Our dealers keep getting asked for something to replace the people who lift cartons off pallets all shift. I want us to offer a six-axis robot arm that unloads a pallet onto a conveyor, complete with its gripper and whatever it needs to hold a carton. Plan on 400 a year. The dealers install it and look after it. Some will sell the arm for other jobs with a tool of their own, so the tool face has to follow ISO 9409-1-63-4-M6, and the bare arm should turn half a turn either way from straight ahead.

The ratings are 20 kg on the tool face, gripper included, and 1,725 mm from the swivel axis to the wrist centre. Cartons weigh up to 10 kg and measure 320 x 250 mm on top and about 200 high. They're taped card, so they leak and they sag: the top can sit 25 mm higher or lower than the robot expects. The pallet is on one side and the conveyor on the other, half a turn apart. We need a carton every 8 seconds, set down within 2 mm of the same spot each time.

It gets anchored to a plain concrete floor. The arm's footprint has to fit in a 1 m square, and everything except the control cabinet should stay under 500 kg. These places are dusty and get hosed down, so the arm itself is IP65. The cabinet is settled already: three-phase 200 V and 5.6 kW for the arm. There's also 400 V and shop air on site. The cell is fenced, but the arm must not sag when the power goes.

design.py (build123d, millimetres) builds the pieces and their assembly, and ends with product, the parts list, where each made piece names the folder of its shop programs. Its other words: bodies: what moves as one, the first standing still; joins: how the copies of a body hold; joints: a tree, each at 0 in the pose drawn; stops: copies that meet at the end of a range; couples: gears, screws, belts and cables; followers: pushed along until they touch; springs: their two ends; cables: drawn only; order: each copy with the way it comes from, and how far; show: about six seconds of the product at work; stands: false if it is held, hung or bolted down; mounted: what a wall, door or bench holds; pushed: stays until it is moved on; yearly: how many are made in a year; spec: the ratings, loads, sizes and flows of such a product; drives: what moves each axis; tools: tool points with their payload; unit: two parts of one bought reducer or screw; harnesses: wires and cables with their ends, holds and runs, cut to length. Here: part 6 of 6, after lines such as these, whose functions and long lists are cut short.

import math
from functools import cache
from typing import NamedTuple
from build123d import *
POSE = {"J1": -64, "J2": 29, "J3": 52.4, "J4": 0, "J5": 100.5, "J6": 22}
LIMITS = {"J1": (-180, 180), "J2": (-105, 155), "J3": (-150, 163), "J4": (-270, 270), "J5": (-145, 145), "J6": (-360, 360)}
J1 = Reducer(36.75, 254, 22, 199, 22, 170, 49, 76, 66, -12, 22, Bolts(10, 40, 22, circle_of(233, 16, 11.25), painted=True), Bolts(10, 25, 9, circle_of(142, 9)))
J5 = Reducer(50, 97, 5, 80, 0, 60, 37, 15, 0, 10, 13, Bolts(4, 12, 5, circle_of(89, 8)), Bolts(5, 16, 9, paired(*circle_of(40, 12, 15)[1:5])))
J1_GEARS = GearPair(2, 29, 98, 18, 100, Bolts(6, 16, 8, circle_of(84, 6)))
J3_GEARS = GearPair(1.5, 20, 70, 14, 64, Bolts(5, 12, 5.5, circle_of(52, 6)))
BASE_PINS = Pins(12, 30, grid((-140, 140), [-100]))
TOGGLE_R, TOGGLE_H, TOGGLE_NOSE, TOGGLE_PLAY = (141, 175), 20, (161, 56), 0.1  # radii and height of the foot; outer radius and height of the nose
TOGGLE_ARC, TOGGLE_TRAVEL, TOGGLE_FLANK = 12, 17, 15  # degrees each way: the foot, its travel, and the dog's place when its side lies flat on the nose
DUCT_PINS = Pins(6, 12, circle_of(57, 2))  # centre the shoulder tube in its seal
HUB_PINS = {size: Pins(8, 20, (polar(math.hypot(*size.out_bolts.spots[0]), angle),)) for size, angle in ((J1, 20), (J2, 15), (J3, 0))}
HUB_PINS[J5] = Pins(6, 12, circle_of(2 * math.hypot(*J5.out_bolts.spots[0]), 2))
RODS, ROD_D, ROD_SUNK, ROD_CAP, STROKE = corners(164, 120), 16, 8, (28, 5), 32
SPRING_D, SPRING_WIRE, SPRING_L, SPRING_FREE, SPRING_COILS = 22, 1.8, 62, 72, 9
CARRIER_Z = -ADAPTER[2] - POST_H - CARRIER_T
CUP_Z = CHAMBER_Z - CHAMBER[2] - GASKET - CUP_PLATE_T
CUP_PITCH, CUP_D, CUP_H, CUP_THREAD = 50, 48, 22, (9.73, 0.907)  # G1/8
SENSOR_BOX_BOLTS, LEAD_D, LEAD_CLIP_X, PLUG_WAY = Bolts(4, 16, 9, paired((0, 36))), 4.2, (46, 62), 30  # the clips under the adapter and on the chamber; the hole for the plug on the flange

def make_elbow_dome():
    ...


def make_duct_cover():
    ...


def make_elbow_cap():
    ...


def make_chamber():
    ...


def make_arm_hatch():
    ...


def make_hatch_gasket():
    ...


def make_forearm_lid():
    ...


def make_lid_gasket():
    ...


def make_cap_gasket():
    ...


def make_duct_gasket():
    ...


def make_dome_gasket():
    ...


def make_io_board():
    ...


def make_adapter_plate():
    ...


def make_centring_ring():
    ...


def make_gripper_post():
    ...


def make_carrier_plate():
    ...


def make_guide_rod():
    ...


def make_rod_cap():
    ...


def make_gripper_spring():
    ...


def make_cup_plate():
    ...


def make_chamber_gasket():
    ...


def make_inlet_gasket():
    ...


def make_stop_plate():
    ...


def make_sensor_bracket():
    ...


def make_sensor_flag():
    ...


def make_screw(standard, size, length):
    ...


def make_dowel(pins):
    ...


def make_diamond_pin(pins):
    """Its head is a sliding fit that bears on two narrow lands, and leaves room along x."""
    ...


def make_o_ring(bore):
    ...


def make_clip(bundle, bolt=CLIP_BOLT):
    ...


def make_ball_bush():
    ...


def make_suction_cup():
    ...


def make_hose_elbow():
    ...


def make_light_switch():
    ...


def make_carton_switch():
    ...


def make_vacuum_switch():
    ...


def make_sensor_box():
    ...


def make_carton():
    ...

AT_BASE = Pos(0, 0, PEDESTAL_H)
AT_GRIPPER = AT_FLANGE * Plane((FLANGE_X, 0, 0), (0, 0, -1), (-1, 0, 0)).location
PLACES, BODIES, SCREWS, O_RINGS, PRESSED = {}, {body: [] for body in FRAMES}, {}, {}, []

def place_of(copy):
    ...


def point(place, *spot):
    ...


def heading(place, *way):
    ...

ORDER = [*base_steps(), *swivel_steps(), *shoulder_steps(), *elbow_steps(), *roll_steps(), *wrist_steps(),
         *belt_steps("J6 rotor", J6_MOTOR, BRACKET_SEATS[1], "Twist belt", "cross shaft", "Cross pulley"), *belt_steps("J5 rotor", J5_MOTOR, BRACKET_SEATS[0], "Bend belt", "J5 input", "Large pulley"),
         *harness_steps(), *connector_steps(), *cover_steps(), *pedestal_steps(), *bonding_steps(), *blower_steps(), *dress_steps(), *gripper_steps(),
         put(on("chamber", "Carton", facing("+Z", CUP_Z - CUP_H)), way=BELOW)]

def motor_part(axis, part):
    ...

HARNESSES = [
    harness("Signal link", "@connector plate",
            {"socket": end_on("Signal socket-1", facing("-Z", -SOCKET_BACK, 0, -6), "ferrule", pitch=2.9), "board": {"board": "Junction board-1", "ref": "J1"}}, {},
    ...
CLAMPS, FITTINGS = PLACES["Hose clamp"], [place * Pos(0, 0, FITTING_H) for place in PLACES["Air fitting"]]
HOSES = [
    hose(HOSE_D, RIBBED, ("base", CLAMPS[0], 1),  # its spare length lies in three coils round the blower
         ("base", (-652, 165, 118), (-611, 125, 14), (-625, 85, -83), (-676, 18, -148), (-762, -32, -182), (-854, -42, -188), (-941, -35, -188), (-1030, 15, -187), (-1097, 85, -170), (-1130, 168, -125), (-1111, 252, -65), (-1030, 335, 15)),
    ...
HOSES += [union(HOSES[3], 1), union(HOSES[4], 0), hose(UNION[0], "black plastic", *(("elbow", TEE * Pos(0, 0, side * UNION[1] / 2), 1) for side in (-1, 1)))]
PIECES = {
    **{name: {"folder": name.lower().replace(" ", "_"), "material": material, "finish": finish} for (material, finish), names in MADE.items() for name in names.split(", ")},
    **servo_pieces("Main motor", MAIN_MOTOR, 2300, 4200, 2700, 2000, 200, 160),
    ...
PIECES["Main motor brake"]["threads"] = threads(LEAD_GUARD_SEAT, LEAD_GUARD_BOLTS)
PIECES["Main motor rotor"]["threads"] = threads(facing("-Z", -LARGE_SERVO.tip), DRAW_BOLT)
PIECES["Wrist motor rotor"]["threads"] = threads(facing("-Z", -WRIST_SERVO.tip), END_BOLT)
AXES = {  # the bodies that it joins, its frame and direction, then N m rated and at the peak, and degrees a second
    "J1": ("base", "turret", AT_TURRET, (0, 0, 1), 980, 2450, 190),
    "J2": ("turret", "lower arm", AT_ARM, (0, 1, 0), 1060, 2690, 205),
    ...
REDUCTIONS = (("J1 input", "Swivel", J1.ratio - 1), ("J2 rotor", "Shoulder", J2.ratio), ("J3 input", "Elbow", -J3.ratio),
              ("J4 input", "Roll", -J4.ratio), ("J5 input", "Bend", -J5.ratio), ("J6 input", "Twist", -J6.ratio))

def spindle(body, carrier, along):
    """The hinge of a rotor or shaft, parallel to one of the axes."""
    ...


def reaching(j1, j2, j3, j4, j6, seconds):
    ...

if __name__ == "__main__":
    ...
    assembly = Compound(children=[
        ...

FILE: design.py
        PLACES["Lid gasket"][0] * make_lid_gasket(),  # Lid gasket-1
        PLACES["Forearm lid"][0] * make_forearm_lid(),  # Forearm lid-1
        PLACES["Dome gasket"][0] * make_dome_gasket(),  # Dome gasket-1
        PLACES["Elbow dome"][0] * make_elbow_dome(),  # Elbow dome-1
        PLACES["Cap gasket"][0] * make_cap_gasket(),  # Cap gasket-1
        PLACES["Elbow cap"][0] * make_elbow_cap(),  # Elbow cap-1
        PLACES["Hatch gasket"][0] * make_hatch_gasket(),  # Hatch gasket-1
        PLACES["Arm hatch"][0] * make_arm_hatch(),  # Arm hatch-1
        PLACES["IO board"][0] * make_io_board(),  # IO board-1
        PLACES["Duct gasket"][0] * make_duct_gasket(),  # Duct gasket-1
        PLACES["Duct cover"][0] * make_duct_cover(),  # Duct cover-1
        PLACES["Chamber"][0] * make_chamber(),  # Chamber-1
        *[place * make_guide_rod() for place in PLACES["Guide rod"]],  # Guide rod
        PLACES["Chamber gasket"][0] * make_chamber_gasket(),  # Chamber gasket-1
        PLACES["O ring 15"][0] * make_o_ring(15),  # O ring 15-1
        PLACES["Cup plate"][0] * make_cup_plate(),  # Cup plate-1
        *[place * make_suction_cup() for place in PLACES["Suction cup"]],  # Suction cup
        PLACES["Inlet gasket"][0] * make_inlet_gasket(),  # Inlet gasket-1
        PLACES["Hose elbow"][0] * make_hose_elbow(),  # Hose elbow-1

        PLACES["Sensor bracket"][0] * make_sensor_bracket(),  # Sensor bracket-1
        PLACES["Light switch"][0] * make_light_switch(),  # Light switch-1
        PLACES["Carton switch"][0] * make_carton_switch(),  # Carton switch-1
        PLACES["Vacuum switch"][0] * make_vacuum_switch(),  # Vacuum switch-1
        PLACES["Sensor box"][0] * make_sensor_box(),  # Sensor box-1
        *[place * make_clip(LEAD_D) for place in PLACES["Lead clip"]],  # Lead clip
        PLACES["Sensor flag"][0] * make_sensor_flag(),  # Sensor flag-1
        *[place * make_gripper_spring() for place in PLACES["Gripper spring"]],  # Gripper spring
        PLACES["Centring ring"][0] * make_centring_ring(),  # Centring ring-1
        PLACES["Adapter plate"][0] * make_adapter_plate(),  # Adapter plate-1
        PLACES["Dowel"][0] * make_dowel(DUCT_PINS),  # Dowel-1
        PLACES["Diamond pin 12"][0] * make_diamond_pin(BASE_PINS),  # Diamond pin 12-1
        *[place * make_diamond_pin(HUB_PINS[J1]) for place in PLACES["Diamond pin 8"]],  # Diamond pin 8
        *[place * make_diamond_pin(HUB_PINS[J5]) for place in PLACES["Diamond pin 6"]],  # Diamond pin 6
        *[place * make_gripper_post() for place in PLACES["Gripper post"]],  # Gripper post
        PLACES["Carrier plate"][0] * make_carrier_plate(),  # Carrier plate-1
        *[place * make_ball_bush() for place in PLACES["Ball bush"]],  # Ball bush
        *[place * make_rod_cap() for place in PLACES["Rod cap"]],  # Rod cap
        *[place * make_stop_plate() for place in PLACES["Stop plate"]],  # Stop plate
        PLACES["Carton"][0] * make_carton(),  # Carton-1
        *[place * make_screw("ISO7380", 4, 8) for place in PLACES["Button screw M4x8"]],  # Button screw M4x8
        *[place * make_screw("ISO7380", 4, 10) for place in PLACES["Button screw M4x10"]],  # Button screw M4x10
        *[place * make_screw("ISO7380", 4, 10) for place in PLACES["Button screw M4x10 painted"]],  # Button screw M4x10 painted
        *[place * make_screw("ISO7380", 4, 16) for place in PLACES["Button screw M4x16 painted"]],  # Button screw M4x16 painted
        *[place * make_screw("ISO7380", 4, 25) for place in PLACES["Button screw M4x25"]],  # Button screw M4x25
        *[place * make_screw("ISO7380", 5, 10) for place in PLACES["Button screw M5x10 painted"]],  # Button screw M5x10 painted
        *[place * make_screw("ISO7380", 5, 12) for place in PLACES["Button screw M5x12"]],  # Button screw M5x12
        *[place * make_screw("ISO7380", 5, 14) for place in PLACES["Button screw M5x14 painted"]],  # Button screw M5x14 painted
        *[place * make_screw("ISO7380", 5, 16) for place in PLACES["Button screw M5x16"]],  # Button screw M5x16
        *[place * make_screw("ISO7380", 6, 16) for place in PLACES["Button screw M6x16"]],  # Button screw M6x16
        *[place * make_screw("ISO7380", 8, 16) for place in PLACES["Button screw M8x16"]],  # Button screw M8x16
        *[place * make_screw("ISO4762", 3, 6) for place in PLACES["Cap screw M3x6"]],  # Cap screw M3x6
        *[place * make_screw("ISO4762", 3, 10) for place in PLACES["Cap screw M3x10"]],  # Cap screw M3x10
        *[place * make_screw("ISO4762", 3, 18) for place in PLACES["Cap screw M3x18"]],  # Cap screw M3x18
        *[place * make_screw("ISO4762", 4, 8) for place in PLACES["Cap screw M4x8"]],  # Cap screw M4x8
        *[place * make_screw("ISO4762", 4, 10) for place in PLACES["Cap screw M4x10"]],  # Cap screw M4x10
        *[place * make_screw("ISO4762", 4, 12) for place in PLACES["Cap screw M4x12"]],  # Cap screw M4x12
        *[place * make_screw("ISO4762", 4, 16) for place in PLACES["Cap screw M4x16"]],  # Cap screw M4x16
        *[place * make_screw("ISO4762", 4, 40) for place in PLACES["Cap screw M4x40"]],  # Cap screw M4x40
        *[place * make_screw("ISO4762", 5, 8) for place in PLACES["Cap screw M5x8"]],  # Cap screw M5x8
        *[place * make_screw("ISO4762", 5, 10) for place in PLACES["Cap screw M5x10"]],  # Cap screw M5x10
        *[place * make_screw("ISO4762", 5, 12) for place in PLACES["Cap screw M5x12"]],  # Cap screw M5x12
        *[place * make_screw("ISO4762", 5, 14) for place in PLACES["Cap screw M5x14"]],  # Cap screw M5x14
        *[place * make_screw("ISO4762", 5, 14) for place in PLACES["Cap screw M5x14 painted"]],  # Cap screw M5x14 painted
        *[place * make_screw("ISO4762", 5, 16) for place in PLACES["Cap screw M5x16"]],  # Cap screw M5x16
        *[place * make_screw("ISO4762", 5, 20) for place in PLACES["Cap screw M5x20"]],  # Cap screw M5x20
        *[place * make_screw("ISO4762", 5, 25) for place in PLACES["Cap screw M5x25 painted"]],  # Cap screw M5x25 painted
        *[place * make_screw("ISO4762", 5, 30) for place in PLACES["Cap screw M5x30 painted"]],  # Cap screw M5x30 painted
        *[place * make_screw("ISO4762", 6, 8) for place in PLACES["Cap screw M6x8"]],  # Cap screw M6x8
        *[place * make_screw("ISO4762", 6, 12) for place in PLACES["Cap screw M6x12 painted"]],  # Cap screw M6x12 painted
        *[place * make_screw("ISO4762", 6, 14) for place in PLACES["Cap screw M6x14 painted"]],  # Cap screw M6x14 painted
        *[place * make_screw("ISO4762", 6, 16) for place in PLACES["Cap screw M6x16"]],  # Cap screw M6x16
        *[place * make_screw("ISO4762", 6, 25) for place in PLACES["Cap screw M6x25"]],  # Cap screw M6x25
        *[place * make_screw("ISO4762", 6, 25) for place in PLACES["Cap screw M6x25 painted"]],  # Cap screw M6x25 painted
        *[place * make_screw("ISO4762", 8, 20) for place in PLACES["Cap screw M8x20"]],  # Cap screw M8x20
        PLACES["Cap screw M8x25"][0] * make_screw("ISO4762", 8, 25),  # Cap screw M8x25-1
        *[place * make_screw("ISO4762", 8, 30) for place in PLACES["Cap screw M8x30"]],  # Cap screw M8x30
        *[place * make_screw("ISO4762", 8, 40) for place in PLACES["Cap screw M8x40"]],  # Cap screw M8x40
        *[place * make_screw("ISO4762", 8, 50) for place in PLACES["Cap screw M8x50"]],  # Cap screw M8x50
        *[place * make_screw("ISO4762", 10, 25) for place in PLACES["Cap screw M10x25"]],  # Cap screw M10x25
        *[place * make_screw("ISO4762", 10, 30) for place in PLACES["Cap screw M10x30"]],  # Cap screw M10x30
        *[place * make_screw("ISO4762", 10, 40) for place in PLACES["Cap screw M10x40"]],  # Cap screw M10x40
        *[place * make_screw("ISO4762", 10, 40) for place in PLACES["Cap screw M10x40 painted"]],  # Cap screw M10x40 painted
        *[place * make_screw("ISO4762", 10, 60) for place in PLACES["Cap screw M10x60 painted"]],  # Cap screw M10x60 painted
        *[place * make_screw("ISO4762", 12, 35) for place in PLACES["Cap screw M12x35"]],  # Cap screw M12x35
        *[place * make_screw("ISO4017", 16, 45) for place in PLACES["Hexagon bolt M16x45 painted"]],  # Hexagon bolt M16x45 painted
        *[place * make_screw("ISO4026", 4, 5) for place in PLACES["Set screw M4x5"]],  # Set screw M4x5
        *[place * make_screw("ISO4026", 5, 6) for place in PLACES["Set screw M5x6"]],  # Set screw M5x6
    ])

product = {
    "name": "Six-axis depalletizing robot with vacuum gripper",
    "yearly": 400,
    "pieces": PIECES,
    "bodies": BODIES,
    "joins": [*([f"{name}-{k + more}", other, "weld"] for k in range(1, 5) for name in ("Pedestal leg", "Leg web") for more in (0, 4) for other in ("Pedestal top-1", f"Pedestal foot-{k}")),
              *([f"{name}-{k}", f"{name}-{k + 4}", "weld"] for k in range(1, 5) for name in ("Pedestal leg", "Leg web")), *([f"Leg web-{k}", f"Pedestal leg-{k}", "weld"] for k in range(1, 9)),
              *([f"Stop pad-{k}", "Base-1", "glue"] for k in (1, 2)), ["Bend tube-1", "Forearm-1", "glue"], ["Twist tube-1", "Tube holder-1", "glue"], ["Tube holder-1", "Tool flange-1", "glue"],
              ["Front mat-1", "Pedestal top-1", "glue"], ["Rear mat-1", "Pedestal top-1", "glue"],
              *([f"Buffer-{k}", f"Stop post-{k}", "press"] for k in range(1, 4)), ["Shoulder seal-1", "Lower arm-1", "press"], ["Sealing cap-1", "Lower arm-1", "press"],
              ["Swivel seal-1", "Swivel reducer case-1", "press"], ["Elbow seal-1", "Elbow housing-1", "press"], ["Cross seal-1", "Wrist hub-1", "press"], *([*pair, "press"] for pair in PRESSED),
              *([f"Shaft bearing inner ring-{k}", "Twist shaft-1" if k < 3 else "Cross shaft-1", "press"] for k in range(1, 5)),
              ["Wire bush-1", "Twist shaft-1", "press"], ["Wire bush-2", "Cross shaft-1", "press"],
              ["Cheek bearing inner ring-1", "Wrist hub-1", "press"], ["Cheek bearing outer ring-1", "Forearm-1", "press"],  # the journals are 0.01 over, the cheek's bore 0.02 under
              *([f"Hose clamp-{k}", tail, "clamp"] for k, tail in enumerate(("Check valve-1", "Vacuum valve-1", "Vacuum valve-1", "Hose elbow-1"), 1))],
    # The ranges are the bare arm's; in this cell the pedestal ends J2 near 144 degrees, and gripper and hoses need narrower limits in the controller
    "joints": [*({"name": axis, "type": "hinge", "on": fixed, "moves": moving, "at": point(frame, 0, 0, 0), "axis": heading(frame, *way), "range": [limit - POSE[axis] for limit in LIMITS[axis]]}
                 for axis, (fixed, moving, frame, way, *_) in AXES.items()),
               spindle("J1 input", "turret", "J1"), spindle("J1 rotor", "turret", "J1"), spindle("J2 rotor", "turret", "J2"),
               spindle("J3 input", "elbow", "J3"), spindle("J3 rotor", "elbow", "J3"), spindle("J4 input", "elbow", "J4"), spindle("J4 rotor", "elbow", "J4"),
               spindle("J5 input", "forearm", "J5"), spindle("J5 rotor", "forearm", "J5"),
               spindle("J6 input", "wrist", "J6"), spindle("cross shaft", "wrist", "J5"), spindle("J6 rotor", "forearm", "J5"),
               {"name": "toggle", "type": "hinge", "on": "base", "moves": "toggle", "at": point(place_of("Stop toggle-1"), 0, 0, TOGGLE_H / 2), "axis": heading(AT_BASE, 0, 0, 1), "range": [-TOGGLE_TRAVEL, TOGGLE_TRAVEL]},
               {"name": "float", "type": "slide", "on": "flange", "moves": "chamber", "at": point(AT_GRIPPER, *RODS[0], CARRIER_Z), "axis": heading(AT_GRIPPER, 0, 0, 1), "range": [0, STROKE]}],
    "stops": [{"joint": "float", "at": 0, "between": ["Rod cap-1", "Ball bush-1"]}, {"joint": "float", "at": STROKE, "between": ["Chamber-1", "Stop plate-1"]},
              {"joint": "toggle", "at": TOGGLE_TRAVEL, "between": ["Stop toggle-1", "Stop pad-1"]}, {"joint": "toggle", "at": -TOGGLE_TRAVEL, "between": ["Stop toggle-1", "Stop pad-2"]}],
    "followers": [{"joint": "toggle", "between": ["Stop toggle-1", "Stop dog-1"], "pushed": True}],
    "couples": [*({"follows": shaft, "drive": shaft[:2], "ratio": ratio, "between": [f"{name} reducer input-1", f"{name} reducer output-1"], "unit": True}
                  for shaft, name, ratio in REDUCTIONS),
                *({"follows": f"{axis} rotor", "drive": f"{axis} input", "ratio": -pair.wheel / pair.pinion, "between": [f"{name} pinion-1", f"{name} wheel-1"]}
                  for axis, name, pair in (("J1", "Swivel", J1_GEARS), ("J3", "Elbow", J3_GEARS))),
                {"follows": "J4 rotor", "drive": "J4 input", "between": ["Small pulley-1", "Roll pulley-1"], "belt": "Roll belt-1"},
                {"follows": "J5 rotor", "drive": "J5 input", "between": ["Small pulley-3", "Large pulley-1"], "belt": "Bend belt-1"},
                {"follows": "cross shaft", "drive": "J6 input", "ratio": -1, "between": ["Mitre gear-2", "Mitre gear-1"]},
                {"follows": "J6 rotor", "drive": "cross shaft", "between": ["Small pulley-2", "Cross pulley-1"], "belt": "Twist belt-1"}],  # bending J5 turns this belt too
    "drives": [{"joint": axis, "by": [motor_part(axis, "stator"), motor_part(axis, "rotor")], "rated": rated, "peak": peak, "speed": speed, "brake": True, **({"with": "J5"} if axis == "J6" else {})}
               for axis, (*_, rated, peak, speed) in AXES.items()],
    "tools": [{"on": "Tool flange-1", "at": point(AT_GRIPPER, 0, 0, 0), "payload_kg": 20}],
    "springs": [{"copy": f"Gripper spring-{k}", "from": ["flange", point(place, 0, 0, SPRING_L)], "to": ["chamber", point(place, 0, 0, 0)]} for k, place in enumerate(PLACES["Gripper spring"], 1)],
    "harnesses": HARNESSES,
    "cables": HOSES,
    "order": ORDER,
    "show": [reaching(0, -10, -4, 0, -10, 0.7), reaching(56, 18, 41, 0, -60, 1.5), reaching(60, -8, 8, 20, -20, 1), reaching(185, 22, 30, 0, 90, 1.7), reaching(0, 0, 0, 0, 0, 1.8)],
    "stands": False,
    "mounted": [*(f"Pedestal foot-{k}" for k in range(1, 5)), "Blower-1"],
    "spec": {"grams": 433000, "volts": 200, "watts": 5600, "ip": 65, "mates": [["Tool flange-1", "PCD 63"]],
             "flows": [{"of": "air", "bar": 0.17, "in": point(AT_GRIPPER, 0, 0, CUP_Z - CUP_H / 2), "out": point(CLAMPS[3], 0, 0, -5), "bore": 2}]},  # 0.17 bar under the room's pressure
}
